We make servo drives and motion components on our own lines, and want a motor to go with our 200 V drive. Machine builders will use it on feed screws, belts and gearboxes.

1. Product: an AC servo motor with a built-in absolute encoder and no brake. We need 20,000 a year and will pay for tooling that the volume repays. It is a middle-priced product, so cost counts, but not ahead of life.
2. Rating: 0.45 kW, 2.86 N m continuous at 1,500 rpm, 8.92 N m peak, 3,000 rpm at most.
3. Drive: three-phase, 200 V, 3.8 A rms continuous, 11 A peak. It holds the overload trip and a battery for the encoder.
4. Machine side: flange 90 mm square, pilot 80 h7 and 5 mm high, four M6 bolts on a 100 mm circle.
5. Shaft end: 16 h6, 30 mm long, tip 40 mm ahead of the mounting face, 5 mm key, M5 thread in the end.
6. Shaft load: 490 N across, 3 mm from the tip, together with 98 N along the shaft either way. It must run 15,000 hours so at 1,500 rpm.
7. Room: at most 155 mm behind the mounting face, and 65 mm from the axis to the top of the connectors. Mass at most 3.6 kg.
8. Encoder: 20 bits a turn. It keeps count of turns on the drive's battery, and can be serviced without opening the winding space.
9. Surroundings: 40 °C, mounted on a metal plate of 250 × 250 × 6 mm, insulation class F. IP67 with plugs fitted, except at the shaft, where users may add a 19 × 35 × 7 lip seal.
10. Existing cables: the power plug has six places at 4.2 mm pitch, four of them used (three phases and earth), and a hood on four M3 screws at 32.5 × 21.5 mm. The encoder plug is a ten-contact bayonet, CM10 pattern.

---

Stations are in mm along the shaft from the mounting face, negative to the rear.

**1. The peak current sets the winding, and top speed caps it**
- Rated torque asks 2.86 / 3.8 = 0.75 N m per ampere. Peak torque asks 8.92 / 11 = 0.81, so the peak governs.
- The voltage induced at 3,000 rpm must stay below 200 V.

**2. Five housings in a row**
- Front bracket, stator frame, rear bracket, rear plate and encoder cover take 29.5 + 43.5 + 30 + 9 + 27 = 139 mm behind the face.
- A single cup for frame and rear bracket would save a joint. It loses because the phase plug and the ring that links the coils lie behind the winding, just where the cup would be closed.
- The rear plate carries the encoder's fixed parts. Two inner M3 screws hold it when the cover is off, so the encoder can be reached with the winding space shut.

**3. Twelve separate teeth, ten poles**
- Overlapping coils would cross at both ends and need more length. One coil per tooth keeps the ends within 10.1 mm of the stack, and each tooth is wound in the open.
- The stack is 45 long with a bore of 55.2. The rotor is 54 over its wrap, so the running gap is 0.6. With the 0.3 wrap, the magnets work across 0.9.
- N38UH magnets, 3.2 thick in the middle, have about 1.12 T left at 100 °C: 1.12 / (1 + 1.05 × 0.9 / 3.2) = 0.86 T in the gap.
- Four coils of 52 turns in series make a phase. Taken as a sine wave, a pole's flux is 2/π × 0.86 T × 17.2 mm × 45 mm = 0.42 mWb. With a winding factor of 0.933, flux linkage is 0.933 × 208 × 0.42 mWb = 0.082 Wb, and 1.5 × 5 × 0.082 × √2 = 0.87 N m per ampere.
- With 48 turns this falls to 0.80, short of the peak. The coil's room ends at 57.
- Induced voltage at 3,000 rpm is 0.87 × 314 / √3 = 158 V hot, and about a tenth more cold.
- Iron saturates at 11 A. I estimate 9.2 N m there, a thin margin.
- A phase has about 28 m of 0.65 wire, or 1.4 Ω cold and 2.0 Ω hot. The loss is 3 × 3.8² × 2.0 = 87 W. The estimated rise on the given plate is 85 K, of the 105 K that class F allows.

**4. A shrunk frame holds the teeth**
- The ring of teeth is 83.1 across and the aluminium bore 83, so the grip is 0.08 to 0.155 with tolerances. Heating the frame by 130 K opens it by 23e-6 × 130 × 83 = 0.25, enough to drop it on.
- If frame and core both run at 100 °C, the grip loses 11e-6 × 80 × 83 = 0.07. Almost nothing is left at the loosest fit, so retaining compound backs it up. Peak torque shears it by only 8,920 / (41.5 × π × 83 × 45) = 0.02 MPa, and such compounds hold over 1 MPa hot.
- 6063-T6 suits a constant section that conducts heat. Eight rails outside the round give room for M4 threads on a 95 circle.

**5. Bearings sized by thrust at the rear**
- Bearing centres are at -14.8 and -95.5, a span of 80.7. The 490 N load hangs 51.8 ahead of the front one. The front carries 490 × 132.5 / 80.7 = 805 N and the rear 315 N.
- Two nested wave washers push the rotor back with 180 N, give or take 45. Even 135 N is more than a 98 N pull plus about 12 N of rotor weight. In a push with the shaft upright, the rear bearing sees up to 225 + 98 + 12 = 335 N along the shaft.
- Front 6204, with the strongest springs: equivalent load 0.56 × 805 + 1.9 × 225 = 878 N, so (12,700 / 878)³ million turns, about 34,000 h at 1,500 rpm.
- Rear 6202: equivalent load 0.56 × 315 + 1.5 × 335 = 679 N, so (7,650 / 679)³ million turns, about 16,000 h. A 6002 on the same journal would last less than half as long.
- The C45 shaft is weakest at the keyway's inner end. Taken as a 13 mm round, it sees 490 × 20 / 216 = 45 MPa in bending. With 21 MPa from peak torque that makes √(45² + 3 × 21²) = 58, and 145 with a notch factor of 2.5, against about 200 that machined C45 bears in reversed bending.

**6. The rear bearing locates the shaft, because the encoder gap is 0.1**
- The disc runs 0.1 from a fixed slit. If the front bearing located the shaft, 101 mm of steel against aluminium would shift that gap by 11e-6 × 101 × 60 = 0.07 in a 60 K rise. From the rear bearing only 22 mm counts.
- The rear outer ring sits between a shoulder and a circlip, and the front outer ring slides.
- A graded shim under the hub sets the gap. The board moves 0.25 each way on its screws, so it is set on the live signal.
- The disc is centred within 0.005 on the turning shaft. At a track radius of 21 that still leaves an error of 0.005 / 21 rad, about 50 arcseconds, once a turn. One 20-bit step is 1.2 arcseconds. The brief sets no accuracy, so the buyer must still say whether this will do. If not, a second reading head opposite the first would cancel it, at more cost.

**7. Closing the body**
- The frame joints have 1 mm O-rings in glands 0.78 deep, and the plate and cover joints 1.5 mm rings in 1.15. Each is squeezed by 22 to 23 %.
- Flat gaskets of 1.5 are pressed to 1.2 under both receptacles, which seat on metal.
- The 35 mm seal seat is machined and left empty.

**8. Wires kept off the rotor**
- A four-layer FR4 ring, soldered to 24 pins, links the coils. Its bore clears the rear bearing's boss by 1 mm all round, so it forms a wall between leads and rotor.
- Three 0.75 mm² leads run behind it from a keyed plug, through a clip, to the power receptacle. Earth goes by a lead to its own screw in the rear bracket, and by a brass tag under a receptacle screw.
- A bendable clamp holds the seven-wire encoder harness away from the disc. The loop past it lets the cover swing open.

**Making it at 20,000 a year**
- Brackets, plate and cover: die cast A380, drafted and cored, with machining only at seats, joints and holes.
- Frame: extruded, sawn, then bored, with its spigots turned true to the bore.
- Laminations: stamped from 0.5 mm M400-50A with bonding varnish.
- Insulators, optics holder and power receptacle: moulded in PBT-GF30 V0.
- Shaft: turned, knurled, keyway milled, seats ground. Encoder hub and balance plates: turned.
- Power pins: headed. Earth tag: stamped. Power and encoder gaskets, labels: die cut.
- Connection ring and encoder board: four-layer FR4 circuit boards.
- Bought: bearings, magnets, wire, slot strip, encoder optics, encoder receptacle, plugs, O-rings and screws.

**Assembly**
1. Bond, insulate and wind each tooth. Close the ring, shrink the frame on, solder the connection ring, varnish and bake.
2. Press balance plates and core on the shaft. Glue and wrap the magnets, balance, and press the front bearing on.
3. Fit bearing, circlip, receptacle and leads to the rear bracket. Plug in the phases and screw the bracket to the frame.
4. Press the rotor into the rear bearing, with its inner ring backed through the nose. Add wave washers and front bracket.
5. Fit plate, LED holder, shim, hub, disc and board, and set the signal.
6. Plug in the harness with the cover swung open, bend the clamp shut and close the cover.

For encoder service, remove four cover screws and swing the cover open, then bend the clamp open and unplug the harness. A new disc or board must be set again.

**Check against the brief**

| Need | Verdict |
|---|---|
| 2.86 N m on 3.8 A | met by calculation, 3.3 N m; heating to be tested |
| 8.92 N m peak on 11 A | to be tested; estimate 9.2, and the stack must grow if it falls short |
| 3,000 rpm on 200 V | to be tested; about 173 V induced when cold, so little is left for torque; how much must be worked out from the inductance |
| Flange, pilot, bolts, shaft end | met as drawn: 90 square, 80 h7 × 5, 100 circle, 16 h6 × 30, M5; but the 5 mm key isn't in the model yet and must be added; the rails behind the flange stand 0.8 outside its sides |
| 15,000 h under both loads | to be tested; about 16,000 h calculated at the rear bearing with the strongest springs, too thin a margin to call met, and grease life when hot is open, to be worked out from the bearing's temperature |
| 155 behind the face | met, 139 |
| 65 to connector tops | met, 51.8 + 6.5 = 58.3 |
| 3.6 kg | met by estimate, 3.2 |
| 20 bits, turns kept on battery | to be tested; accuracy is coarser than resolution |
| Encoder service | met |
| Class F at 40 °C | to be tested; the insulators' PBT grade and the ring's FR4 must also be shown fit for 155 °C, and the phase plug and header, rated 125 °C, must be shown to stay below that or be replaced |
| IP67 except the shaft | to be tested; seal seat provided |
| Existing plugs | met in the sizes given: four pins in six places at 4.2, M3 at 32.5 × 21.5, CM10-R10P; the power plug's keys and pin size must be checked on its drawing |
| Middle price | not costed; quotes for tools and parts are needed before release |

The weak spots are the peak torque margin, the small reserve in the rear bearing's life, the hot grip of the frame at its loosest fit, and the setting work in the encoder.

design.py (build123d, millimetres) builds the pieces and their assembly, and ends with product, the parts list, where each made piece names the folder of its shop programs. Its other words: bodies: what moves as one, the first standing still; joins: how the copies of a body hold; joints: a tree, each at 0 in the pose drawn; cables: drawn only; order: each copy with the way it comes from, and how far; show: about six seconds of the product at work; stands: false if it is held, hung or bolted down; mounted: what a wall, door or bench holds; part_of: the larger machine; in_place: wound, tied or threaded where it sits; carries: the load of its use; yearly: how many are made in a year; spec: the ratings, loads, sizes and flows of such a product; drives: what moves each axis; tolerances: datums, sizes and fits that matter, by piece. Part 1 of 3:

FILE: design.py
"""AC servo motor: 0.45 kW, 2.86 N m, 200 V, 90 mm flange, 20-bit absolute encoder.

Housings and shaft are drawn on the motor's axis z, forward from the mounting face, with y toward the connectors.
"""
import functools
import math

from build123d import *


# ---- Stations along the axis
SHAFT_TIP = 40
PILOT_Z = 5
FLANGE_BACK = -10
FRONT_JOINT = -29.5
REAR_JOINT = -73
PLATE_JOINT = -103
COVER_JOINT = -112
COVER_FLANGE = -116.2
REAR_END = -139

# ---- Castings and joints
STOCK = 0.5  # on each machined face
DRAFT, CORE_DRAFT = 1, 2
RIB_T, FLUTE_R = 2.4, 41.7
TAP_CORE, TIE_CORE = (2.5, 7.5), 4.3  # cored leads for the drills
LEAD = 0.4  # lead-in chamfers
SPIGOT_PLAY, FRAME_PLAY = 0.03, 0.07  # shrunk on the stator, the frame's spigots grow to a transition fit, which the screws draw home
REGISTER_D, SPIGOT_L, REGISTER_DEPTH = 85, 2, 2.2
FRAME_CORD, FRAME_GLAND = 1, (1.4, 0.78)  # O-ring, and the width and depth of its gland
COVER_REGISTER_D = 77
COVER_CORD, COVER_GLAND = 1.5, (2, 1.15)

# ---- Section of the body: a round with eight rails
BODY_R = 45
RAIL_IN, RAIL_OUT, RAIL_TOP, RAIL_FOOT = 20.3, 27.7, 45.5, 28
FIN_W, GROOVE_W, GROOVE_DEPTH = 1.2, 1.9, 1.5
TIE_CIRCLE, TIE_ANGLE, TIE_L = 95, 60, 35  # M4 screws
TIE_TAP, TIE_DRILL = 12, 15

# ---- Front bracket: flange 90, pilot 80 h7, four M6 bolts on a 100 circle
FLANGE_W, FLANGE_DIAGONAL, FLANGE_DRAFT = 90, 120, 1.7
PILOT_D = 80
MOUNT_CIRCLE, MOUNT_D = 100, 6.6
RECESS_R, HUB_R, RECESS_Z = 36.5, 23.5, -3
FACE_RIB_W, FACE_RIB_Z = 10, 1.5
SEAL_SEAT_D, SEAL_SEAT_Z, THROAT_D = 35, -2, 28  # takes a lip seal 19 x 35 x 7
NOTCH_W, NOTCH_Z = 10, -5.8
BAR_FRONT, BAR_BACK = -9, -13
RELIEF_R, RELIEF_END = 42.6, -26  # room for the heads of the mounting bolts
FRONT_WALL_Z, FRONT_ROOM_R, FRONT_BOSS_R = -6, 40, 26.7
GUTTER_Z, FRONT_FLUTE, RAIL_POCKET = -3.4, (17, 39), (4.7, 24)  # core out the flange and the four plain rails
RAIL_RISE = 0.3  # what the draft adds to the cast rails at the flange
AXIS_HEIGHT = RAIL_TOP + RAIL_RISE

# ---- Rear bracket, rear plate and cover
BAND_END, BAND_EDGE, REAR_PARTING = -77.8, 16.7, -75
BOSS_END = -96.3
TAIL_R, EAR_TOP, EAR_IN, EAR_OUT, EAR_CORNER = 42, 44, 12, 27.3, 3.7
EAR_CIRCLE, EAR_ANGLE, EAR_SCREW_L = 93, 30, 20  # M3 screws
EAR_POCKET, EAR_POCKET_R, EAR_POCKET_ANGLE = (4.8, 16), 47, 29.5  # cores out each ear of the bracket
PLATE_POCKET, PLATE_POCKET_R, PLATE_POCKET_ANGLE = (3.6, 7.5), 44, 23.5  # and of the plate
REAR_FLUTES = (19, 35), (64, 125), (199, 215), (289, 305)  # angles between which ears and pad are hollow
PAD_W, PAD_L, PAD_TOP, PAD_Z, PAD_CORNER = 39.2, 27, 51.8, -88.5, 0.8
HOOD_PITCH, HOOD_SINK = (32.5, 21.5), 4  # M3, for the hood of the power plug
PAD_TAP, PAD_DRILL = 7, 8.5
LEAD_WAY, PAD_POCKET, PAD_GLAND = (26.6, 6), (15, 3.6, 7.5), (29.8, 9.2)
REAR_ROOM_R, REAR_KNEE, REAR_WALL_Z, REAR_BOSS_R, REAR_BOSS_Z = 40.9, -86, -100, 20.7, -85
NOSE_D, NOSE_Z, NOSE_BORE = 36, -105, 23  # centres the rear plate
PLATE_SCREW_X, PLATE_BOSS_Z = 29, -96
EARTH_R, EARTH_ANGLE, EARTH_BOSS_D = 33, 72, 7.4  # the earth screw inside the bracket
WEB_Z, RIM_R = -106.5, 36.4
CUP_R, CUP_WALL, CUP_EDGE, CUP_ROOT = 39.5, 2.6, 3, 0.8
COVER_PARTING, COVER_EDGE = -115.2, 0.7
BLOCK_X, BLOCK_W, BLOCK_TOP, BLOCK_CORNER = 16.7, 23.4, 42.2, 2.2
BLOCK_Z, BLOCK_SIDES = (COVER_FLANGE + REAR_END) / 2, (BLOCK_X - BLOCK_W / 2 - 0.2, BLOCK_X + BLOCK_W / 2 + 0.2)
BLOCK_BORE, BLOCK_GLAND, BLOCK_FLOOR, BLOCK_TAP, BLOCK_DRILL = 13, 18, 33.4, 5.5, 6.5

# ---- Bearings: bore, outside, width, inner ring
FRONT_BEARING, REAR_BEARING = (20, 47, 14, 28.6), (15, 35, 11, 21.4)
WAVE_OD, WAVE_ID, WAVE_T, WAVE_HIGH, WAVE_FREE = 46.6, 39.2, 0.6, 2.2, 3.3
WAVE_SEAT, WAVES = -5, 2  # nested, they push 180 N within 45, and hold the rotor back against the rear bearing
FRONT_BEARING_Z = WAVE_SEAT - WAVE_HIGH - (WAVES - 1) * WAVE_T - FRONT_BEARING[2]  # rear face
REAR_BEARING_Z = -101  # rear face
REAR_BEARING_FRONT = REAR_BEARING_Z + REAR_BEARING[2]
CIRCLIP_GROOVE_D, CIRCLIP_GROOVE_W = 37, 1.6  # DIN 472 for a bore of 35: with the shoulder, it locates the rear bearing both ways
CIRCLIP_T, CIRCLIP_W, CIRCLIP_LUG, CIRCLIP_HOLE, CIRCLIP_GAP = 1.5, 3.4, 5.4, 2.5, 6.8
BEARING_GRIP, BEARING_PLAY = 0.01, 0.02
SEAT_H7, JOURNAL_K5 = [-BEARING_PLAY, 0.005], [-0.008, 0.001]  # about the sizes as drawn

# ---- Stator: twelve segments
TEETH, FIRST_TOOTH = 12, 205
TURNS, COIL_WIRE = 52, 0.65  # 0.726 over its grade 2 enamel; laid in layers, a coil's room takes 57
SHEET, LAYERS = 0.5, 90
STACK = SHEET * LAYERS
STACK_FRONT = -29
STACK_REAR = STACK_FRONT - STACK
STATOR_D, STATOR_BORE, STATOR_GRIP = 83, 55.2, 0.1
FRAME_STOP_D, FRAME_HOLLOW_D = 81.5, 80.5
TOOTH_W, SHOE_W, SHOE_X, SHOE_TIP_X, YOKE_X = 7.2, 12.4, 28.8, 27.75, 36.2
TONGUE_AT, TONGUE_R = 39.5, 0.9
PEG_X, PEG_D, PEG_L = (30, 38.3), 1.5, 2
LINER_T, SLOT_R = 0.25, 0.5
LINER_LIP, FLAP_END, FLAP_PLAY = 0.8, 28, 0.02  # the lip stands past the shoe; the flap closes over the coil, just inside the segment's joint plane
LINER_LAP = 2.3  # over each insulator, as creepage from wire to iron
LINER_L = STACK + 2 * LINER_LAP
SADDLE_H, GUIDE_T, GUIDE_W, GUIDE_H = 3.7, 1.1, 18.6, 10.1
COIL_IN, COIL_OUT, COIL_GAP = 29.2, 35.9, 0.3
TERMINALS, TERMINAL_D, TERMINAL_L = [(37.3, -3.6), (37.3, 3.6)], 1, 9  # two pins in each rear insulator, for the coil's ends
TERMINAL_POST_D, TERMINAL_POST_H, TERMINAL_SUNK, TERMINAL_GRIP = 2.6, 7.6, 3.6, 0.04
BOARD_T = 1.6
RING_D, RING_HOLE = 78.6, 1.4
RING_BORE = 2 * (REAR_BOSS_R + 1)  # close round the bearing's boss, so that the ring walls the leads off from the rotor
RING_Z = STACK_REAR - GUIDE_H
LEAD_R, WIRE_D, WIRE_BEND, SIGNAL_D = 28.4, 1.8, 5.5, 0.8
HEADER_SIZE, HEADER_BACK, HEADER_PITCH = (12.65, 9.9, 5.6), -8, 3  # on the ring, over the first tooth
HEADER_PINS, HEADER_PEG, HEADER_HOLES = -7, -2.68, (1.02, 3)
PHASE_PLUG, PHASE_PLUG_END = (9.85, 14, 4), 9.6
CLIP_ANGLE, CLIP_SIZE, CLIP_WALL, CLIP_HOLE = 160, (8.2, 4, 4), 1, 3.2

# ---- Rotor: ten poles
POLES, ROTOR_D, WRAP_T = 10, 54, 0.3
MAGNET_SEAT, MAGNET_W, MAGNET_EDGE = 23.5, 14, 1.25
CORE_BORE, CORE_GRIP = 24, 0.06
STACKING_HOLES, STACKING_D = [(-18, 0), (18, 0)], 3  # two pins line the sheets up while they are bonded into a pack
BALANCE_D, BALANCE_T = 53, 4

# ---- Shaft: end 16 h6 x 30, keyway 5 N9 for a 5 x 5 key to ISO 773
END_D, END_L, SEAL_D, CONE_Z = 16, 30, 19, 7
KEY_W, KEY_N9, KEY_DEPTH, KEY_L, KEY_ANGLE = 5, [-0.03, 0], 3, 23, 209
END_TAP, END_DRILL = 12, 16  # M5
COLLAR_D, NECK_D = 27, 20
STUB_D, STUB_END, STUB_TAP, STUB_DRILL = 10, -110, 10.5, 13.5  # M4

# ---- Encoder
HUB_SHIM, OPTICAL_GAP = (15, 21, 1), 0.1  # the shim is picked to set the gap where the disc runs highest
SLINGER_GAP = 0.5  # the hub's collar runs clear of the bracket, and keeps the bearing's grease from the disc
HUB_NOSE_D, HUB_COLLAR_D, HUB_WAIST_D, HUB_FLANGE_D, HUB_SPIGOT_D = 20, 27, 18, 26, 14
HUB_SCREW_Z, HUB_END = -113.5, -127.5
DISC_D, DISC_T, TRACK_R = 48, 1, 21
DISC_BORE = HUB_SPIGOT_D + 0.2  # room to centre the disc by its tracks, within 0.005, before its adhesive is cured
HOLDER_Z, HOLDER_T, HOLDER_H, HOLDER_PITCH = -112, 1.5, 8.4, 17
LED_D, LED_LEGS = 5, (-1.27, 1.27)  # its beam is 2 wider than the tracks, so the holder needs no setting
ARRAY_W, ARRAY_T, SLIT_T = 5, 0.9, 0.5
TURN_MAGNET = (14.05, 18, 4)
BOARD_D, BOARD_BORE, BOARD_Z = 64, 20, -124.6
BOARD_HOLE = 3  # 0.25 of travel each way on the screws, to set the fixed slit over the tracks
DISC_Z = BOARD_Z + ARRAY_T + SLIT_T + OPTICAL_GAP + DISC_T  # its seat on the hub; the tracks are on the other face
POST_R, POST_ANGLES, POST_D, POST_TAP, POST_DRILL = 28.5, (90, 235, 305), 5.2, 5.5, 7.5
SOCKET_L, SOCKET_H, SOCKET_PITCH = 4.2, 4.3, 1.25
HARNESS_AT, HARNESS_WAYS, LED_SOCKET_AT = (14, 17), 7, (0, -24.5)  # on the board
CLAMP_T, CLAMP_W, CLAMP_EYE, CLAMP_BORE = 0.4, 3, 5.5, 3 * SIGNAL_D  # holds the harness, under the upper screw of the board
CLAMP_REACH, CLAMP_ANGLE = 7, -15

# ---- Receptacles
GASKET_T, GASKET_FITTED, GASKET_W, GASKET_PLAY = 1.5, 1.2, 1.5, 0.2  # in glands, so that the receptacles are screwed down on metal
BASE_W, BASE_L, BASE_T, BASE_CORNER = 30, 20, 1.6, 4.5
SHROUD_W, SHROUD_L, SHROUD_H, SHROUD_WALL = 26.2, 6.6, 4.9, 0.9
BASE_SCREW = (7.2, -7)
PIN_PITCH, PIN_D, PIN_UP = 4.2, 1.6, 4.1
TAIL_D, TAIL_GRIP, PIN_DOWN = 1.2, 0.012, 8
PIN_X = [PIN_PITCH * (k - 2.5) for k in (0, 1, 2, 5)]  # U, V, W and earth; the two brake places stay empty
TAG_T, TAG_TONGUE, TAG_HOLE = 0.5, 3, 1.25
LUG_HOLE, LUG_D, LUG_T, LUG_BARREL, LUG_NECK, LUG_L = 3.2, 5.7, 0.75, 3.3, 4.2, 9  # crimp ring terminal M3
ROUND_FLANGE, ROUND_FLANGE_T, ROUND_PITCH = 23, 1.3, 17.6
SHELL_D, SHELL_BORE, SHELL_H, CAM_D = 14, 10.8, 7.4, 15.6
CONTACTS = [(2.2 * (k - (n - 1) / 2), y) for n, y in ((3, -1.9), (4, 0), (3, 1.9)) for k in range(n)]
CONTACT_TAIL = 7
LABEL_T = 0.15
RATING_LABEL, WARNING_LABEL = (35.5, 24.5, -40), (19, 42, -30)  # round the frame, along it, front edge

CLEARANCE = {2.5: 2.9, 3: 3.4, 4: 4.5}
TAP_DRILL = {2.5: 2.05, 3: 2.5, 4: 3.3, 5: 4.2}
PITCH = {2.5: 0.45, 3: 0.5, 4: 0.7, 5: 0.8}
LOW = (Align.CENTER, Align.CENTER, Align.MIN)
HIGH = (Align.CENTER, Align.CENTER, Align.MAX)


def polar(r, angle):
    return r * math.cos(math.radians(angle)), r * math.sin(math.radians(angle))


def lean(length, angle):
    return length * math.tan(math.radians(angle))


MOUNT_HOLES = [polar(MOUNT_CIRCLE / 2, 45 + 90 * k) for k in range(4)]
TIE_HOLES = [polar(TIE_CIRCLE / 2, TIE_ANGLE + 90 * k) for k in range(4)]
EAR_HOLES = [polar(EAR_CIRCLE / 2, EAR_ANGLE + 90 * k) for k in range(4)]
RAIL_POCKETS = [(-x, y) for x, y in TIE_HOLES]
PLATE_POCKETS = [polar(PLATE_POCKET_R, PLATE_POCKET_ANGLE + 90 * k) for k in range(4)]
EAR_POCKETS = [polar(EAR_POCKET_R, EAR_POCKET_ANGLE + 90 * k) for k in range(4)]
PLATE_HOLES = [(-PLATE_SCREW_X, 0), (PLATE_SCREW_X, 0)]
EARTH_HOLE = polar(EARTH_R, EARTH_ANGLE)
POSTS = [polar(POST_R, a) for a in POST_ANGLES]
HOLDER_HOLES = [(-HOLDER_PITCH / 2, -TRACK_R), (HOLDER_PITCH / 2, -TRACK_R)]
BASE_HOLES = [BASE_SCREW, (-BASE_SCREW[0], -BASE_SCREW[1])]
HOOD_HOLES = [(i * HOOD_PITCH[0] / 2, j * HOOD_PITCH[1] / 2) for i, j in ((-1, -1), (1, -1), (1, 1), (-1, 1))]
ROUND_HOLES = [(i * ROUND_PITCH / 2, j * ROUND_PITCH / 2) for i, j in ((-1, -1), (1, -1), (1, 1), (-1, 1))]
PAD = Plane(origin=(0, PAD_TOP, PAD_Z), x_dir=(1, 0, 0), z_dir=(0, 1, 0))
BLOCK = Plane(origin=(BLOCK_X, BLOCK_TOP, BLOCK_Z), x_dir=(1, 0, 0), z_dir=(0, 1, 0))
HEADER_AT, CLIP_AT = (Rot(0, 0, 180 - angle) * Pos(LEAD_R, 0) for angle in (FIRST_TOOTH, CLIP_ANGLE))  # on the ring; x points outward, y along the leads


# ---- Turned profiles: (radius, z), from the face that the tool meets first
def bore_mouth(d, z, way):
    """The chamfered mouth of a bore in a face at z; way is the direction into the metal."""
    return [(d / 2 + LEAD, z), (d / 2, z + way * LEAD)]


def register(d, z, way, gland):
    """An O-ring gland, then the counterbore that centres the next housing."""
    width, depth = gland
    floor = z + way * REGISTER_DEPTH
    return [(d / 2 + width, z), (d / 2 + width, z + way * depth), (d / 2 + 0.2, z + way * depth), (d / 2, z + way * (depth + 0.2)), (d / 2, floor)]


def spigot(d, joint, way):
    """A spigot that stands out from the joint face toward way."""
    r, end = d / 2, joint + way * SPIGOT_L
    return [(r - 0.3, end), (r, end - way * 0.3), (r, joint)]


PILOT_PROFILE = [(PILOT_D / 2 - LEAD, PILOT_Z), (PILOT_D / 2, PILOT_Z - LEAD), (PILOT_D / 2, 0)]
SEAL_SEAT_PROFILE = [(SEAL_SEAT_D / 2 + 0.5, PILOT_Z), (SEAL_SEAT_D / 2, PILOT_Z - 0.9), (SEAL_SEAT_D / 2, SEAL_SEAT_Z), (THROAT_D / 2, SEAL_SEAT_Z), (THROAT_D / 2, WAVE_SEAT - 1)]
FRONT_REGISTER = register(REGISTER_D, FRONT_JOINT, 1, FRAME_GLAND)
FRONT_SEAT_D, REAR_SEAT_D = FRONT_BEARING[1] + BEARING_PLAY, REAR_BEARING[1] + BEARING_PLAY
FRONT_BOSS_Z = FRONT_BEARING_Z
FRONT_SEAT_PROFILE = [*bore_mouth(FRONT_SEAT_D, FRONT_BOSS_Z, 1), (FRONT_SEAT_D / 2, WAVE_SEAT)]
REAR_REGISTER = register(REGISTER_D, REAR_JOINT, -1, FRAME_GLAND)
REAR_SEAT_PROFILE = [*bore_mouth(REAR_SEAT_D, REAR_BOSS_Z, -1), (REAR_SEAT_D / 2, REAR_BEARING_Z), (14.5, REAR_BEARING_Z), (14.5, REAR_BEARING_Z - 0.4),
                     (NOSE_BORE / 2, REAR_BEARING_Z - 0.4), (NOSE_BORE / 2, NOSE_Z - 1)]
NOSE_R = (NOSE_D - SPIGOT_PLAY) / 2
NOSE_PROFILE = [(NOSE_R - 0.3, NOSE_Z), (NOSE_R, NOSE_Z + 0.3), (NOSE_R, PLATE_JOINT)]
FRAME_FRONT, FRAME_REAR = spigot(REGISTER_D - FRAME_PLAY, FRONT_JOINT, 1), spigot(REGISTER_D - FRAME_PLAY, REAR_JOINT, -1)
FRAME_BORE = [(STATOR_D / 2 + 0.2, FRAME_REAR[0][1]), (STATOR_D / 2, FRAME_REAR[0][1] + 0.6), (STATOR_D / 2, STACK_FRONT)]
FRAME_STOP = [(FRAME_STOP_D / 2 + 0.2, FRAME_FRONT[0][1]), (FRAME_STOP_D / 2, FRAME_FRONT[0][1] - 0.2), (FRAME_STOP_D / 2, STACK_FRONT - 0.5)]
PLATE_BORE = [*bore_mouth(NOSE_D, PLATE_JOINT, -1), (NOSE_D / 2, WEB_Z - 1)]
PLATE_SPIGOT = spigot(COVER_REGISTER_D - SPIGOT_PLAY, COVER_JOINT, -1)
PLATE_GLAND_R = COVER_REGISTER_D / 2 + COVER_CORD / 2
COVER_REGISTER = register(COVER_REGISTER_D, COVER_JOINT, -1, COVER_GLAND)

CORE_SEAT_D = CORE_BORE + CORE_GRIP
FRONT_JOURNAL_D, REAR_JOURNAL_D, STUB_SEAT_D = FRONT_BEARING[0] + BEARING_GRIP, REAR_BEARING[0] + BEARING_GRIP, STUB_D - 0.02
COLLAR_Z, CORE_SEAT_END = STACK_FRONT + BALANCE_T, STACK_REAR - BALANCE_T - 1.5
JOURNAL_START, REAR_JOURNAL_END = WAVE_SEAT - 0.5, REAR_BEARING_Z - 0.7
SHAFT_FRONT = [(END_D / 2 - 0.8, SHAFT_TIP), (END_D / 2, SHAFT_TIP - 0.8), (END_D / 2, SHAFT_TIP - END_L), (END_D / 2 + 0.7, SHAFT_TIP - END_L), (SEAL_D / 2, CONE_Z),
               (SEAL_D / 2, JOURNAL_START), (FRONT_JOURNAL_D / 2, JOURNAL_START - 1), (FRONT_JOURNAL_D / 2, FRONT_BEARING_Z), (COLLAR_D / 2 - LEAD, FRONT_BEARING_Z), (COLLAR_D / 2, FRONT_BEARING_Z - LEAD)]
SHAFT_REAR = [(STUB_SEAT_D / 2 - LEAD, STUB_END), (STUB_SEAT_D / 2, STUB_END + LEAD), (STUB_SEAT_D / 2, REAR_JOURNAL_END), (REAR_JOURNAL_D / 2 - 0.2, REAR_JOURNAL_END), (REAR_JOURNAL_D / 2, REAR_JOURNAL_END + 0.2),
              (REAR_JOURNAL_D / 2, REAR_BEARING_FRONT), (NECK_D / 2 - LEAD, REAR_BEARING_FRONT), (NECK_D / 2, REAR_BEARING_FRONT + LEAD), (NECK_D / 2, CORE_SEAT_END), (CORE_SEAT_D / 2 - LEAD, CORE_SEAT_END),
              (CORE_SEAT_D / 2, CORE_SEAT_END + 1), (CORE_SEAT_D / 2, COLLAR_Z), (COLLAR_D / 2, COLLAR_Z)]
HUB_FACE, SLINGER_Z = REAR_BEARING_Z - HUB_SHIM[2], NOSE_Z - SLINGER_GAP
HUB_FRONT = [(HUB_NOSE_D / 2 - LEAD, HUB_FACE), (HUB_NOSE_D / 2, HUB_FACE - LEAD), (HUB_NOSE_D / 2, SLINGER_Z), (HUB_COLLAR_D / 2, SLINGER_Z)]
HUB_WAIST = (SLINGER_Z - 2, DISC_Z + 2)
HUB_REAR = [(HUB_SPIGOT_D / 2 - LEAD, HUB_END), (HUB_SPIGOT_D / 2, HUB_END + LEAD), (HUB_SPIGOT_D / 2, DISC_Z), (HUB_FLANGE_D / 2, DISC_Z)]
HUB_BORE = [*bore_mouth(STUB_D, HUB_FACE, -1), (STUB_D / 2, STUB_END - 0.5), (CLEARANCE[4] / 2, STUB_END - 0.5)]
HUB_COUNTERBORE = 8
PIN_R, PIN_TAIL_R = PIN_D / 2, (TAIL_D + TAIL_GRIP) / 2
PIN_PROFILE = [(0, -PIN_DOWN), (PIN_TAIL_R - 0.2, -PIN_DOWN), (PIN_TAIL_R, 0.4 - PIN_DOWN), (PIN_TAIL_R, 0), (PIN_R, 0),
               (PIN_R, PIN_UP - 0.6), (PIN_R - 0.15, PIN_UP - 0.2), (PIN_R - 0.45, PIN_UP), (0, PIN_UP)]


# ---- Sketches and features that several pieces share
def outline(points):
    """A face through (x, y) points; a third number rounds that corner."""
    with BuildSketch() as sketch:
        with BuildLine():
            Polyline(*[p[:2] for p in points], close=True)
        make_face()
        for x, y, radius in (p for p in points if len(p) == 3):
            fillet(sketch.vertices().sort_by_distance((x, y, 0))[0], radius)
    face = sketch.face()
    return face if face.normal_at().Z > 0 else -face


def half_section(points):
    """The outline of (radius, z) points, ready to revolve about z."""
    return Plane.XZ * outline(points)


def bored(profile, way):
    """What a boring tool takes: all inside the profile, which it enters toward way."""
    (r, z), (_, floor) = profile[0], profile[-1]
    return half_section([(0, z - way), (r, z - way), *profile, (0, floor)])


def faced(profile, way):
    """What a turning tool takes: the stock ahead of the profile and all round it, entered toward way."""
    (_, z), (_, shoulder) = profile[0], profile[-1]
    return half_section([(0, z - 3 * way), (0, z), *profile, (70, shoulder), (70, z - 3 * way)])


def tapped_hole(size, tap, drill):
    """A blind tapped hole below z = 0: countersink, thread at its major diameter, core hole and drill point."""
    r, core = size / 2, TAP_DRILL[size] / 2
    with BuildPart() as hole:
        revolve(half_section([(0, 0), (r + 0.2, 0), (r, -0.2), (r, -tap), (core, -tap), (core, -drill), (0, -drill - lean(core, 20))]), Axis.Z)
    return hole.part


def core_pin(diameter, depth, draft=2.5):
    """A cored hole below z = 0."""
    with BuildPart() as pin:
        Cone(diameter / 2 - lean(depth, draft), diameter / 2, depth, align=HIGH)
    return pin.part


def from_behind(z):
    """A plane at z that looks rearward, with y still up."""
    return Plane(origin=(0, 0, z), x_dir=(-1, 0, 0), z_dir=(0, 0, -1))


def holes_from_behind(points, z):
    return [from_behind(z).location * Pos(-x, y) for x, y in points]


def eared_section(radius, top, side, corner, inset=0):
    """The round of the rear housings with its four ears, blended into it; inset gives the drafted end."""
    radius, top, outer, inner = radius - inset, top - inset, side - inset, EAR_IN + inset
    foot = inner - lean(top - RAIL_FOOT, 25)
    with BuildSketch() as sketch:
        with Locations(Rot(0, 0, EAR_ANGLE)):
            Circle(radius)
        with PolarLocations(0, 4):
            add(outline([(-outer, RAIL_FOOT), (-foot, RAIL_FOOT), (-inner, top, min(corner, 1.5)), (-outer, top, corner)]))
        fillet([v for v in sketch.vertices() if abs(math.hypot(v.X, v.Y) - radius) < 1e-4], min(corner, 2))
    return sketch.face()


def eared_flange(parting, end):
    with BuildPart() as flange:
        loft([Pos(0, 0, z) * eared_section(TAIL_R, EAR_TOP, EAR_OUT, EAR_CORNER, lean(abs(z - parting), DRAFT)) for z in (parting, end)], ruled=True)
    return flange.part


def gusset(inner, outer, floor, inner_top, outer_top):
    """A drafted rib along x that is blended into the floor and falls from inner_top to outer_top."""
    root, up = RIB_T / 2, math.copysign(1, inner_top - floor)
    with BuildPart() as rib:
        for x, top in ((inner, inner_top), (outer, outer_top)):
            side = [(root + 1.2, floor - up / 2), (root + 1.2, floor), (root, floor, 0.8), (root - lean(abs(top - floor), CORE_DRAFT), top, 0.5)]
            with BuildSketch(Plane.YZ.offset(x)):
                add(outline(side + [(-p[0], *p[1:]) for p in side[::-1]]))
        loft(ruled=True)
    return rib.part


def boss(diameter, height):
    """A drafted post that is blended into the floor at z = 0; a negative height hangs it."""
    root = diameter / 2 + lean(abs(height), 1.8)
    with BuildPart() as post:
        revolve(half_section([(0, -height / 20), (root + 1.2, -height / 20), (root + 1.2, 0), (root, 0, 0.8), (diameter / 2, height), (0, height)]), Axis.Z)
    return post.part


def flute(start, end, width, mouth, floor):
    """A hollow in a bracket's inner wall between two angles, which thins what stands outside it."""
    with BuildPart() as hollow:
        with BuildSketch(Plane.XY.offset(mouth)) as section:
            with BuildLine():
                rim = CenterArc((0, 0), FLUTE_R, start, end - start)
                Polyline(rim @ 1, polar(FLUTE_R - width, end), polar(FLUTE_R - width, start), rim @ 0)
            make_face()
            fillet(section.vertices().sort_by_distance((0, 0, 0))[2:], 2)
        extrude(amount=floor - mouth, taper=DRAFT)
    return hollow.part


def cast_block(left, right, bottom, top, front, rear, corner, rounded):
    """A block for a receptacle, drafted toward the rear; so many of its upright edges are rounded, the rear ones first."""
    with BuildPart() as block:
        with BuildSketch(Plane.XY.offset(front)):
            add(outline([(left, bottom), (right, bottom), (right, top), (left, top)]))
        extrude(amount=rear - front, taper=0.8)
        fillet(block.edges().filter_by(Axis.Y).sort_by(Axis.Z)[:rounded], corner)
    return block.part


def cast_spigot(diameter, face, end):
    """A spigot as cast, with stock and draft, blended into its face."""
    r, into = diameter / 2 + STOCK, math.copysign(0.2, face - end)
    with BuildPart() as stub:
        revolve(half_section([(0, face + into), (r + 1.3, face + into), (r + 1.3, face), (r + 0.1, face, 0.8), (r - 0.1, end), (0, end)]), Axis.Z)
    return stub.part


# ---- Front bracket
def face_recess():
    """The ring-shaped recess in the pilot, less its three ribs."""
    side = lean(PILOT_Z - RECESS_Z, 4)
    with BuildPart() as recess:
        revolve(half_section([(HUB_R - side / 8, PILOT_Z + 1), (HUB_R + side, RECESS_Z), (RECESS_R - side, RECESS_Z), (RECESS_R + side / 8, PILOT_Z + 1)]), Axis.Z)
        with BuildSketch(Plane.XY.offset(RECESS_Z)):
            with PolarLocations((HUB_R + RECESS_R) / 2, 3, -90):
                Rectangle(RECESS_R - HUB_R + 6, FACE_RIB_W + 2 * lean(FACE_RIB_Z - RECESS_Z, 6))
        extrude(amount=FACE_RIB_Z - RECESS_Z, taper=6, mode=Mode.SUBTRACT)
        uprights = [e for e in recess.edges() if abs(e.bounding_box().min.Z - RECESS_Z) < 0.01 and abs(e.bounding_box().max.Z - FACE_RIB_Z) < 0.01 and e.length < 6]
        fillet([e for e in uprights if abs(e.center().Y) > 0.1], 1.6)
        fillet(recess.edges().group_by(Axis.Z)[0], 1.4)
        fillet([e for e in recess.edges() if all(abs(v.Z - FACE_RIB_Z) < 0.01 for v in e.vertices())], 0.5)
    return recess.part


def side_scoop():
    """The hollow between two rails, down to the round skirt."""
    back = FRONT_JOINT - 2
    with BuildPart() as scoop:
        with BuildSketch(Plane.XY.offset(back)):
            with Locations((0, BODY_R)):
                Rectangle(2 * RAIL_IN, 20)
        extrude(amount=BAR_BACK - back, taper=DRAFT)
        with Locations((0, 0, FRONT_JOINT - 3)):
            Cone(BODY_R - lean(3, DRAFT), BODY_R + lean(17, DRAFT), 20, align=LOW, rotation=(0, 0, -90), mode=Mode.SUBTRACT)
        fillet([e for e in scoop.edges() if e.bounding_box().size.Z > 10 and e.center().Y < BODY_R], 0.8)
    return scoop.part


def corner_skirt():
    """The skirt between the rails at one corner: sunk for the bolt's head, with a lip at the joint."""
    back = FRONT_JOINT - STOCK
    with BuildPart() as skirt:
        revolve(half_section([(30, FLANGE_BACK), (FLANGE_DIAGONAL / 2 - 1, FLANGE_BACK), (RELIEF_R, FLANGE_BACK - 0.35, 0.8), (RELIEF_R, RELIEF_END), (BODY_R, RELIEF_END - 0.8), (BODY_R - 0.06, back), (30, back)]), Axis.Z, 90)
        with Locations((24, 24, 0)):
            Box(FLANGE_W / 2 - 25, FLANGE_W / 2 - 25, 80, align=(Align.MIN, Align.MIN, Align.CENTER), mode=Mode.INTERSECT)
    return skirt.part


@functools.cache
def front_bracket_casting():
    back, seat = FRONT_JOINT - STOCK, FRONT_SEAT_D / 2
    tip = RAIL_OUT + RAIL_RISE
    root = tip + lean(AXIS_HEIGHT, DRAFT)
    with BuildPart() as casting:
        with BuildSketch(Plane.XY.offset(FLANGE_BACK)) as flange:
            Rectangle(FLANGE_W, FLANGE_W)
            Circle(FLANGE_DIAGONAL / 2, mode=Mode.INTERSECT)
            fillet(flange.vertices(), 2)
        extrude(amount=STOCK - FLANGE_BACK, taper=FLANGE_DRAFT)
        add(cast_spigot(PILOT_D, STOCK, PILOT_Z))
        for turn in (0, 90):  # the rails, as two crossed bars
            for reach in (BAR_FRONT, back):
                with BuildSketch(Plane.XY.offset(FLANGE_BACK)):
                    with Locations(Rot(0, 0, turn)):
                        add(outline([(-tip, -AXIS_HEIGHT, 0.7), (tip, -AXIS_HEIGHT, 0.7), (root, 0), (tip, AXIS_HEIGHT, 0.7), (-tip, AXIS_HEIGHT, 0.7), (-root, 0)]))
                extrude(amount=reach - FLANGE_BACK, taper=DRAFT)
        with PolarLocations(0, 4):
            add(side_scoop(), mode=Mode.SUBTRACT)
            add(corner_skirt())
        add(face_recess(), mode=Mode.SUBTRACT)
        for k, (x, y) in enumerate(TIE_HOLES):  # notches for the screw heads
            with BuildSketch(Plane.XY.offset(1)):
                with Locations(Location((x, y), 90 + 90 * k) * Pos(5, 0)):
                    SlotCenterToCenter(10, NOTCH_W + 0.2)
            extrude(amount=NOTCH_Z - 1, taper=CORE_DRAFT, mode=Mode.SUBTRACT)
        room = [(0, PILOT_Z + 1), (SEAL_SEAT_D / 2 - 0.35, PILOT_Z + 1), (SEAL_SEAT_D / 2 - 0.7, SEAL_SEAT_Z + STOCK, 0.8), (THROAT_D / 2 - 0.4, SEAL_SEAT_Z + STOCK), (THROAT_D / 2 - 0.6, WAVE_SEAT - STOCK),
                (seat - 0.8, WAVE_SEAT - STOCK, 0.8), (seat - 0.25, FRONT_BOSS_Z), (FRONT_BOSS_R, FRONT_BOSS_Z), (FRONT_BOSS_R + 0.55, FRONT_WALL_Z, 1.5), (FRONT_ROOM_R - 2.8, FRONT_WALL_Z, 1),
                (FRONT_ROOM_R - 1.7, GUTTER_Z, 0.7), (FRONT_ROOM_R, GUTTER_Z, 0.7), (FRONT_ROOM_R + 0.6, FRONT_JOINT + REGISTER_DEPTH - STOCK), (REGISTER_D / 2 - 0.6, FRONT_JOINT + REGISTER_DEPTH - STOCK, 0.8), (REGISTER_D / 2 - 0.5, back), (0, back)]
        revolve(half_section(room), Axis.Z, mode=Mode.SUBTRACT)
        with PolarLocations(0, 4):
            add(flute(*FRONT_FLUTE, 3.4, FRONT_JOINT, GUTTER_Z), mode=Mode.SUBTRACT)
        with PolarLocations(0, 6, 30):
            add(gusset(FRONT_BOSS_R - 1, FRONT_ROOM_R - 3, FRONT_WALL_Z, -17, -8))
        with Locations(*[(x, y, STOCK) for x, y in MOUNT_HOLES]):
            add(core_pin(MOUNT_D - 0.45, STOCK - FLANGE_BACK + 1), mode=Mode.SUBTRACT)
        with Locations(*[(x, y, NOTCH_Z) for x, y in TIE_HOLES], *holes_from_behind(TIE_HOLES, back)):
            add(core_pin(TIE_CORE, (NOTCH_Z - back) / 2), mode=Mode.SUBTRACT)
        with Locations(*holes_from_behind(RAIL_POCKETS, back)):
            add(core_pin(*RAIL_POCKET, DRAFT), mode=Mode.SUBTRACT)
    return casting.part


def make_front_bracket():
    with BuildPart() as bracket:
        add(front_bracket_casting())
        revolve(faced(PILOT_PROFILE, -1), Axis.Z, mode=Mode.SUBTRACT)
        revolve(bored(SEAL_SEAT_PROFILE, -1), Axis.Z, mode=Mode.SUBTRACT)
        split(bisect_by=Plane.XY.offset(FRONT_JOINT), keep=Keep.TOP)
        revolve(bored(FRONT_REGISTER, 1), Axis.Z, mode=Mode.SUBTRACT)
        revolve(bored(FRONT_SEAT_PROFILE, 1), Axis.Z, mode=Mode.SUBTRACT)
        with Locations(*MOUNT_HOLES):
            Hole(MOUNT_D / 2, 12)
        with Locations(*TIE_HOLES):
            Hole(CLEARANCE[4] / 2)
    return bracket.part


# ---- Stator frame
def frame_section():
    """The extruded section, before its bore is turned."""
    with BuildSketch() as sketch:
        with Locations(Rot(0, 0, TIE_ANGLE)):
            Circle(BODY_R)
        with PolarLocations(0, 4):
            with Locations(*[(side * (RAIL_IN + RAIL_OUT) / 2, RAIL_TOP) for side in (-1, 1)]):
                Rectangle(RAIL_OUT - RAIL_IN, RAIL_TOP - RAIL_FOOT, align=(Align.CENTER, Align.MAX))
                with GridLocations(GROOVE_W + FIN_W, 0, 2, 1):
                    RectangleRounded(GROOVE_W, 2 * GROOVE_DEPTH, 0.6, mode=Mode.SUBTRACT)
        fillet([v for v in sketch.vertices() if abs(math.hypot(v.X, v.Y) - BODY_R) < 1e-4], 0.8)
        fillet([v for v in sketch.vertices() if abs(max(abs(v.X), abs(v.Y)) - RAIL_TOP) < 1e-4], 0.4)
        Circle(FRAME_HOLLOW_D / 2, mode=Mode.SUBTRACT)
    return sketch.face()


def make_stator_frame():
    with BuildPart() as frame:
        extrude(Pos(0, 0, FRONT_JOINT + SPIGOT_L) * frame_section(), amount=FRONT_JOINT - REAR_JOINT + 2 * SPIGOT_L, dir=(0, 0, -1))
        revolve(faced(FRAME_FRONT, -1), Axis.Z, mode=Mode.SUBTRACT)
        revolve(faced(FRAME_REAR, 1), Axis.Z, mode=Mode.SUBTRACT)
        revolve(bored(FRAME_BORE, 1), Axis.Z, mode=Mode.SUBTRACT)
        revolve(bored(FRAME_STOP, -1), Axis.Z, mode=Mode.SUBTRACT)
        with Locations(*[(x, y, FRONT_JOINT) for x, y in TIE_HOLES], *holes_from_behind(TIE_HOLES, REAR_JOINT)):
            add(tapped_hole(4, TIE_TAP, TIE_DRILL), mode=Mode.SUBTRACT)
    return frame.part


# ---- Rear bracket
def lead_way(above=2):
    """The cored opening through the power pad, from so far above it"""
    more = lean(above, CORE_DRAFT)
    with BuildPart() as way:
        with BuildSketch(PAD.offset(above)):
            RectangleRounded(LEAD_WAY[0] + 2 * more, LEAD_WAY[1] + 2 * more, 2.5 + more)
        extrude(amount=-above - 16, taper=CORE_DRAFT)
        with BuildSketch(PAD.offset(above)):  # pockets that thin the pad beside each screw
            with Locations(*[(-x / 2, y) for x, y in BASE_HOLES]):
                SlotOverall(PAD_POCKET[0] + 2 * more, PAD_POCKET[1] + 2 * more)
        extrude(amount=-above - PAD_POCKET[2], taper=CORE_DRAFT)
        with Locations(*[PAD.location * Pos(x, y, above) for x, y in BASE_HOLES + HOOD_HOLES]):  # leads for the tapped holes
            add(core_pin(TAP_CORE[0] + 2 * more, TAP_CORE[1] + above, CORE_DRAFT))
    return way.part


def rear_room():
    """The room for the coil ends, round the cored bearing boss"""
    front, step, seat = REAR_JOINT + STOCK, REAR_JOINT - REGISTER_DEPTH + STOCK, REAR_SEAT_D / 2
    with BuildPart() as room:
        revolve(half_section([
            (0, front), (REGISTER_D / 2 - 0.5, front), (REGISTER_D / 2 - 0.6, step), (REAR_ROOM_R, step), (REAR_ROOM_R - 0.5, REAR_KNEE), (REAR_ROOM_R - 2.4, REAR_WALL_Z, 1.5),
            (REAR_BOSS_R + 0.5, REAR_WALL_Z, 1.5), (REAR_BOSS_R, REAR_BOSS_Z), (seat - 0.3, REAR_BOSS_Z), (seat - 0.8, REAR_BEARING_Z + STOCK, 0.8),
            (NOSE_BORE / 2 - 0.4, REAR_BEARING_Z + STOCK), (NOSE_BORE / 2 - 0.6, NOSE_Z - STOCK), (0, NOSE_Z - STOCK)]), Axis.Z)
        for start, end in REAR_FLUTES:
            add(flute(start, end, 8, step, REAR_WALL_Z))
    return room.part


@functools.cache
def rear_bracket_casting():
    front, back = REAR_JOINT + STOCK, PLATE_JOINT - STOCK
    band = eared_section(BODY_R, RAIL_TOP, RAIL_OUT + 0.1, 0.8)
    with BuildPart() as casting:
        loft([Pos(0, 0, BAND_END) * band, Pos(0, 0, back) * eared_section(TAIL_R, EAR_TOP, EAR_OUT, EAR_CORNER)], ruled=True)
        with BuildSketch(Plane.XY.offset(BAND_END)):
            add(band)
            with PolarLocations(0, 4):
                add(outline([(-RAIL_IN, RAIL_FOOT), (BAND_EDGE, RAIL_FOOT), (BAND_EDGE, RAIL_TOP, 0.5), (-RAIL_IN, RAIL_TOP)]))
        extrude(amount=front - BAND_END)
        for reach in (front, BOSS_END):  # screw bosses, in line with the rails
            with BuildSketch(Plane.XY.offset(REAR_PARTING)):
                with PolarLocations(0, 4):
                    add(outline([(RAIL_IN - 0.1, RAIL_FOOT), (RAIL_OUT + 0.1, RAIL_FOOT), (RAIL_OUT + 0.1, RAIL_TOP + 0.1, 0.7), (RAIL_IN - 0.1, RAIL_TOP + 0.1, 0.7)]))
            extrude(amount=reach - REAR_PARTING, taper=0.7)
        add(cast_block(-PAD_W / 2, PAD_W / 2, 30, PAD_TOP + 0.8, REAR_PARTING, REAR_PARTING - PAD_L, PAD_CORNER, 4))  # power pad
        with BuildSketch(Plane.XY.offset(REAR_PARTING)):  # web between the pad and its neighbouring boss
            add(outline([(BAND_EDGE - 1, 32), (RAIL_IN + 2, 32), (RAIL_IN + 2, RAIL_TOP - 0.2), (BAND_EDGE - 1, RAIL_TOP - 0.2)]))
        extrude(amount=BOSS_END - REAR_PARTING, taper=0.7)
        add(cast_spigot(NOSE_D, back, NOSE_Z - STOCK))
        add(rear_room(), mode=Mode.SUBTRACT)
        with PolarLocations(0, 6, 30):
            add(gusset(REAR_BOSS_R - 1, FLUTE_R, REAR_WALL_Z, REAR_BEARING_FRONT - 2, PLATE_BOSS_Z))
        with Locations(*[(x, y, REAR_WALL_Z) for x, y in PLATE_HOLES]):
            add(boss(6.4, PLATE_BOSS_Z - REAR_WALL_Z))
        with Locations((*EARTH_HOLE, REAR_WALL_Z)):
            add(boss(EARTH_BOSS_D, PLATE_BOSS_Z + STOCK - REAR_WALL_Z))
        add(lead_way(), mode=Mode.SUBTRACT)
        with Locations(*[(x, y, front) for x, y in EAR_POCKETS]):
            add(core_pin(*EAR_POCKET), mode=Mode.SUBTRACT)
        with Locations(*holes_from_behind(EAR_HOLES, back)):
            add(core_pin(*TAP_CORE), mode=Mode.SUBTRACT)
        with Locations(*[(x, y, front) for x, y in TIE_HOLES], *holes_from_behind(TIE_HOLES, BOSS_END)):
            add(core_pin(TIE_CORE, (front - BOSS_END) / 2), mode=Mode.SUBTRACT)
    return casting.part

def make_rear_bracket():
    with BuildPart() as bracket:
        add(rear_bracket_casting())
        split(bisect_by=Plane.XY.offset(REAR_JOINT), keep=Keep.BOTTOM)
        revolve(bored(REAR_REGISTER, -1), Axis.Z, mode=Mode.SUBTRACT)
        revolve(bored(REAR_SEAT_PROFILE, -1), Axis.Z, mode=Mode.SUBTRACT)
        with Locations((0, 0, REAR_BEARING_FRONT)):
            Cylinder(CIRCLIP_GROOVE_D / 2, CIRCLIP_GROOVE_W, align=LOW, mode=Mode.SUBTRACT)
        revolve(faced(NOSE_PROFILE, 1), Axis.Z, mode=Mode.SUBTRACT)
        split(bisect_by=PAD, keep=Keep.BOTTOM)
        with BuildSketch(PAD):
            SlotOverall(*PAD_GLAND)
        extrude(amount=-GASKET_FITTED, mode=Mode.SUBTRACT)
        with Locations((*EARTH_HOLE, PLATE_BOSS_Z)):  # faced bright for the earth terminal
            Cylinder(EARTH_BOSS_D / 2 + 1, 1, align=LOW, mode=Mode.SUBTRACT)
        with Locations(*[(x, y, REAR_JOINT) for x, y in TIE_HOLES]):
            Hole(CLEARANCE[4] / 2, REAR_JOINT - BOSS_END + 1)
        with Locations(*holes_from_behind(EAR_HOLES, PLATE_JOINT)):
            add(tapped_hole(3, PAD_TAP, PAD_DRILL), mode=Mode.SUBTRACT)
        with Locations(*[(x, y, PLATE_JOINT) for x, y in (*PLATE_HOLES, EARTH_HOLE)]):
            Hole(3 / 2, 9)
        with Locations(*[PAD.location * Pos(x, y) for x, y in BASE_HOLES + HOOD_HOLES]):
            add(tapped_hole(3, PAD_TAP, PAD_DRILL), mode=Mode.SUBTRACT)
        with Locations(*[PAD.location * Pos(x, y) for x, y in HOOD_HOLES]):
            Cone(1, HOOD_SINK / 2, HOOD_SINK / 2 - 1, align=HIGH, mode=Mode.SUBTRACT)
    return bracket.part


# ---- Rear plate, which carries the encoder
@functools.cache
def rear_plate_casting():
    front, back, end = PLATE_JOINT + STOCK, COVER_JOINT - STOCK, COVER_JOINT - SPIGOT_L - STOCK
    with BuildPart() as casting:
        add(eared_flange(front, back))
        add(cast_spigot(COVER_REGISTER_D, back, end))
        room = [(0, front), (NOSE_D / 2 - 0.6, front), (NOSE_D / 2 - 0.4, WEB_Z), (RIM_R, WEB_Z, 1.5), (RIM_R + 0.4, end), (0, end)]
        revolve(half_section(room), Axis.Z, mode=Mode.SUBTRACT)
        with Locations(*[(x, y, WEB_Z) for x, y in POSTS]):
            add(boss(POST_D, BOARD_Z - STOCK - WEB_Z))
        with Locations(*[Rot(0, 0, angle) for angle in POST_ANGLES]):
            add(gusset(POST_R, RIM_R + 1, WEB_Z, COVER_JOINT, COVER_JOINT))
        with Locations(*[(x, y, WEB_Z) for x, y in HOLDER_HOLES]):
            add(boss(5.4, HOLDER_Z - STOCK - WEB_Z))
        with Locations(*[(x, y, front) for x, y in EAR_HOLES]):
            Cone(CLEARANCE[3] / 2 - 0.05, CLEARANCE[3] / 2 - 0.4, front - back, align=HIGH, mode=Mode.SUBTRACT)
        with Locations(*[(x, y, front) for x, y in PLATE_POCKETS]):
            add(core_pin(*PLATE_POCKET), mode=Mode.SUBTRACT)
    return casting.part


def make_rear_plate():
    width, depth = COVER_GLAND
    with BuildPart() as plate:
        add(rear_plate_casting())
        split(bisect_by=Plane.XY.offset(PLATE_JOINT), keep=Keep.BOTTOM)
        revolve(bored(PLATE_BORE, -1), Axis.Z, mode=Mode.SUBTRACT)
        end = PLATE_SPIGOT[0][1]
        revolve(half_section([(RIM_R - 1, end - 1), (RIM_R - 1, end), *PLATE_SPIGOT, (70, COVER_JOINT), (70, end - 1)]), Axis.Z, mode=Mode.SUBTRACT)
        with BuildSketch(Plane.XY.offset(PLATE_JOINT)):
            Circle(PLATE_GLAND_R + width / 2)
            Circle(PLATE_GLAND_R - width / 2, mode=Mode.SUBTRACT)
        extrude(amount=-depth, mode=Mode.SUBTRACT)
        split(bisect_by=Plane.XY.offset(BOARD_Z), keep=Keep.TOP)
        with Locations(*[(x, y, HOLDER_Z) for x, y in HOLDER_HOLES]):
            Cylinder(4, 1, align=HIGH, mode=Mode.SUBTRACT)
            Hole(2.5 / 2, 9)
        with Locations(*holes_from_behind(POSTS, BOARD_Z)):
            add(tapped_hole(2.5, POST_TAP, POST_DRILL), mode=Mode.SUBTRACT)
        with Locations(*[(x, y, PLATE_JOINT) for x, y in EAR_HOLES + PLATE_HOLES]):
            Hole(CLEARANCE[3] / 2, 11)
    return plate.part


# ---- Encoder cover
def harness_way(above=2):
    """The cored opening through the cover's block, from so far above it"""
    with BuildPart() as way:
        with Locations(BLOCK.offset(above)):
            add(core_pin(BLOCK_BORE + 2 * lean(above, CORE_DRAFT), above + 16, CORE_DRAFT))
    return way.part


def cover_room():
    """The inside of the cup, less a pad that keeps the block's screw holes blind"""
    front, step, floor = COVER_JOINT + STOCK, COVER_JOINT - REGISTER_DEPTH + STOCK, REAR_END + CUP_WALL
    inner, left = CUP_R - CUP_WALL, BLOCK_X - BLOCK_W / 2 - 0.5
    with BuildPart() as room:
        revolve(half_section([(0, front), (COVER_REGISTER_D / 2 - 0.5, front), (COVER_REGISTER_D / 2 - 0.6, step, 0.7), (inner + 0.1, step), (inner - lean(step - floor, CORE_DRAFT), floor, 1.5), (0, floor)]), Axis.Z)
        with BuildSketch(Plane.XY.offset(floor - 0.5)):
            add(outline([(left, BLOCK_FLOOR - 0.4, 1.5), (BLOCK_X + 8, BLOCK_FLOOR - 0.4), (BLOCK_X + 8, CUP_R), (left, CUP_R)]))
        extrude(amount=COVER_FLANGE - floor, taper=CORE_DRAFT, mode=Mode.SUBTRACT)
    return room.part


@functools.cache
def encoder_cover_casting():
    with BuildPart() as casting:
        add(eared_flange(COVER_PARTING, COVER_FLANGE))
        fillet(casting.edges().group_by(Axis.Z)[0], COVER_EDGE)
        add(eared_flange(COVER_PARTING, COVER_JOINT + STOCK))
        root = [(0, COVER_PARTING), (CUP_R + 1.2, COVER_PARTING), (CUP_R + 1.2, COVER_FLANGE), (CUP_R, COVER_FLANGE, CUP_ROOT)]
        revolve(half_section([*root, (CUP_R - lean(COVER_FLANGE - REAR_END, CORE_DRAFT), REAR_END, CUP_EDGE), (0, REAR_END)]), Axis.Z)
        add(cast_block(*BLOCK_SIDES, 15, BLOCK_TOP + 0.7, COVER_PARTING, REAR_END, BLOCK_CORNER, 2))
        add(cover_room(), mode=Mode.SUBTRACT)
        add(harness_way(), mode=Mode.SUBTRACT)
    return casting.part


def make_encoder_cover():
    with BuildPart() as cover:
        add(encoder_cover_casting())
        split(bisect_by=Plane.XY.offset(COVER_JOINT), keep=Keep.BOTTOM)
        revolve(bored(COVER_REGISTER, -1), Axis.Z, mode=Mode.SUBTRACT)
        with Locations(BLOCK):
            Box(BLOCK_W + 2, BLOCK_W + 3, 2, align=LOW, mode=Mode.SUBTRACT)
            Hole(BLOCK_GLAND / 2, GASKET_FITTED)
        with Locations(*[BLOCK.location * Pos(x, y) for x, y in ROUND_HOLES]):
            add(tapped_hole(3, BLOCK_TAP, BLOCK_DRILL), mode=Mode.SUBTRACT)
        with Locations(*[(x, y, COVER_JOINT) for x, y in EAR_HOLES]):
            Hole(CLEARANCE[3] / 2, 6)
    return cover.part


# ---- Stator
def slots():
    """The open room on both sides of a tooth that lies along x."""
    slot = [(0, SHOE_W / 2), (SHOE_TIP_X, SHOE_W / 2), (SHOE_X, TOOTH_W / 2, SLOT_R), (YOKE_X, TOOTH_W / 2, SLOT_R), (YOKE_X, 15), (0, 15)]
    return [outline([(p[0], side * p[1], *p[2:]) for p in slot]) for side in (-1, 1)]


def stator_outline():
    """One segment, with a tongue on one side of the yoke and a groove on the other."""
    half = 180 / TEETH
    with BuildSketch() as sketch:
        with Locations(Rot(0, 0, 180)):
            Circle((STATOR_D + STATOR_GRIP) / 2)
            Circle(STATOR_BORE / 2, mode=Mode.SUBTRACT)
        add(outline([(0, 0), polar(60, -half), polar(60, half)]), mode=Mode.INTERSECT)
        add(slots(), mode=Mode.SUBTRACT)
        with Locations(Location(polar(TONGUE_AT, half), -90)):
            Circle(TONGUE_R)
        with Locations(Location(polar(TONGUE_AT, -half), -90)):
            Circle(TONGUE_R + 0.02, mode=Mode.SUBTRACT)
    return sketch.face()


def make_stator_lamination():
    with BuildPart() as lamination:
        extrude(stator_outline(), amount=SHEET, dir=(0, 0, 1))
        with Locations(*[(x, 0) for x in PEG_X]):
            Hole(PEG_D / 2)
    return lamination.part


def liner_path():
    """The outside of a liner: lip, shoe, tooth, yoke, and the flap back over the coil."""
    tip, root = Vector(SHOE_TIP_X, SHOE_W / 2), Vector(SHOE_X, TOOTH_W / 2)
    lip = tip + (tip - root).normalized() * LINER_LIP
    flap = [(x, lean(x, 180 / TEETH) - FLAP_PLAY) for x in (YOKE_X, FLAP_END)]
    return [(lip.X, lip.Y), (root.X, root.Y), (YOKE_X, TOOTH_W / 2), *flap]


def make_slot_liner():
    with BuildPart() as liner:
        with BuildSketch():
            with BuildLine():
                FilletPolyline(*liner_path(), radius=SLOT_R)
                offset(amount=LINER_T, side=Side.LEFT)
            make_face()
        extrude(amount=LINER_L / 2, both=True)
    return liner.part


def liner_room():
    """The rebates in an insulator that the ends of the slot liners lie in."""
    with BuildPart() as room:
        extrude(slots(), amount=LINER_LAP + 0.1, dir=(0, 0, 1))
    return room.part


def make_tooth_insulator():
    saddle_w = TOOTH_W + 2 * LINER_T
    with BuildPart() as insulator:
        with BuildSketch(Plane.YZ.offset(COIL_IN - 0.5)):  # the saddle that the wire runs over
            add(outline([(-saddle_w / 2, 0), (saddle_w / 2, 0), (saddle_w / 2, SADDLE_H, 1.2), (-saddle_w / 2, SADDLE_H, 1.2)]))
        extrude(amount=COIL_OUT - COIL_IN + 1)
        for x, width, height in ((COIL_IN - 0.05 - GUIDE_T / 2, SHOE_W, GUIDE_H - 2.5), (COIL_OUT + 0.05 + GUIDE_T / 2, GUIDE_W, GUIDE_H)):
            with BuildSketch():
                with Locations((x, 0)):
                    RectangleRounded(GUIDE_T, width, 0.3)
            extrude(amount=height, taper=0.7)
        with BuildSketch(Plane.YZ.offset(COIL_OUT - 1)):  # gap for the wire's way in and out, and room to wrap it round the pins
            gap = [(1.2, SADDLE_H + 1), (1.4, TERMINAL_POST_H), (5.6, TERMINAL_POST_H), (5.8, GUIDE_H + 1)]
            add(outline(gap + [(-y, z) for y, z in gap[::-1]]))
        extrude(amount=3, mode=Mode.SUBTRACT)
        with Locations(*TERMINALS):
            Cone(TERMINAL_POST_D / 2 + 0.1, TERMINAL_POST_D / 2, TERMINAL_POST_H, align=LOW)
        with Locations(*[(x, y, TERMINAL_POST_H) for x, y in TERMINALS]):
            Hole((TERMINAL_D - TERMINAL_GRIP) / 2, TERMINAL_SUNK)
        with BuildSketch():  # foot on the yoke
            add(outline([(COIL_OUT + 0.5, 1 - GUIDE_W / 2), (PEG_X[1] + 1.3, -4, 1), (PEG_X[1] + 1.3, 4, 1), (COIL_OUT + 0.5, GUIDE_W / 2 - 1)]))
        extrude(amount=GUIDE_T)
        add(liner_room(), mode=Mode.SUBTRACT)
        with Locations(*[(x, 0) for x in PEG_X]):
            Cylinder(PEG_D / 2 - 0.05, PEG_L, align=HIGH)
        chamfer(insulator.edges().group_by(Axis.Z)[0], 0.3)
    return insulator.part


def make_terminal_pin():
    with BuildPart() as pin:
        Cylinder(TERMINAL_D / 2, TERMINAL_L, align=LOW)
        chamfer(pin.edges().filter_by(GeomType.CIRCLE), 0.3)
    return pin.part


def make_coil():
    """The envelope of the turns, whose layers deepen toward the yoke, and of the three wraps on each pin"""
    window_w, window_l = TOOTH_W + 2 * LINER_T, STACK + 2 * SADDLE_H
    wraps = -STACK / 2 - TERMINAL_POST_H
    with BuildPart() as coil:
        for x, short in ((COIL_IN, 0), (COIL_OUT - LINER_T, 0), (COIL_OUT, LINER_T)):
            depth = lean(x, 180 / TEETH) - COIL_GAP - window_w / 2 - short
            with BuildSketch(Plane.YZ.offset(x)):
                RectangleRounded(window_w + 2 * depth, window_l + 2 * depth, depth + 1.2)
        loft(ruled=True)
        with BuildSketch(Plane.YZ):
            RectangleRounded(window_w, window_l, 1.2)
        extrude(amount=YOKE_X, mode=Mode.SUBTRACT)
        with Locations(*[(x, y, wraps) for x, y in TERMINALS]):
            Cylinder(TERMINAL_D / 2 + COIL_WIRE, 3 * COIL_WIRE, align=HIGH)
            with Locations((-1, 0, -COIL_WIRE)):
                Box(2, COIL_WIRE, COIL_WIRE)
            Cylinder(TERMINAL_D / 2 + 0.02, 3 * COIL_WIRE, align=HIGH, mode=Mode.SUBTRACT)
    return coil.part


def ring_pad(tooth, terminal):
    """Where a terminal pin meets the connection ring, as seen from behind."""
    at = Vector(*terminal).rotate(Axis.Z, FIRST_TOOTH + 360 / TEETH * tooth)
    return -at.X, at.Y


def make_connection_ring():
    with BuildPart() as ring:
        Cylinder(RING_D / 2, BOARD_T, align=LOW)
        Hole(RING_BORE / 2)
        with Locations(*[ring_pad(tooth, terminal) for tooth in range(TEETH) for terminal in TERMINALS]):
            Hole(RING_HOLE / 2)
        with Locations(HEADER_AT * Pos(0, HEADER_PINS)):
            with GridLocations(HEADER_PITCH, 0, 3, 1):
                Hole(HEADER_HOLES[0] / 2)
        with Locations(HEADER_AT * Pos(0, HEADER_PEG)):
            Hole(HEADER_HOLES[1] / 2)
        with Locations(CLIP_AT):
            Hole(CLIP_HOLE / 2)
    return ring.part


def phase_plug_body(play):
    """One bevelled edge keys it."""
    (width, length, height), floor = PHASE_PLUG, (HEADER_SIZE[2] - PHASE_PLUG[2]) / 2
    w, top = width / 2 + play, floor + height + play
    with BuildPart() as body:
        with BuildSketch(Plane.XZ.offset(-PHASE_PLUG_END)):
            add(outline([(-w, floor), (w, floor), (w, top - 1), (w - 1, top), (-w, top)]))
        extrude(amount=length)
    return body.part


def make_phase_header():
    """Side entry, with its mouth toward y."""
    with BuildPart() as header:
        with Locations((0, HEADER_BACK)):
            Box(*HEADER_SIZE, align=(Align.CENTER, Align.MIN, Align.MIN))
        add(phase_plug_body(0), mode=Mode.SUBTRACT)
        with Locations((0, HEADER_PINS)):
            with GridLocations(HEADER_PITCH, 0, 3, 1):
                Box(0.64, 0.64, BOARD_T + 1.4, align=HIGH)
        with Locations((0, HEADER_PEG)):
            Cylinder(HEADER_HOLES[1] / 2 - 0.05, BOARD_T + 1, align=HIGH)
    return header.part


def make_phase_plug():
    return phase_plug_body(0.01)
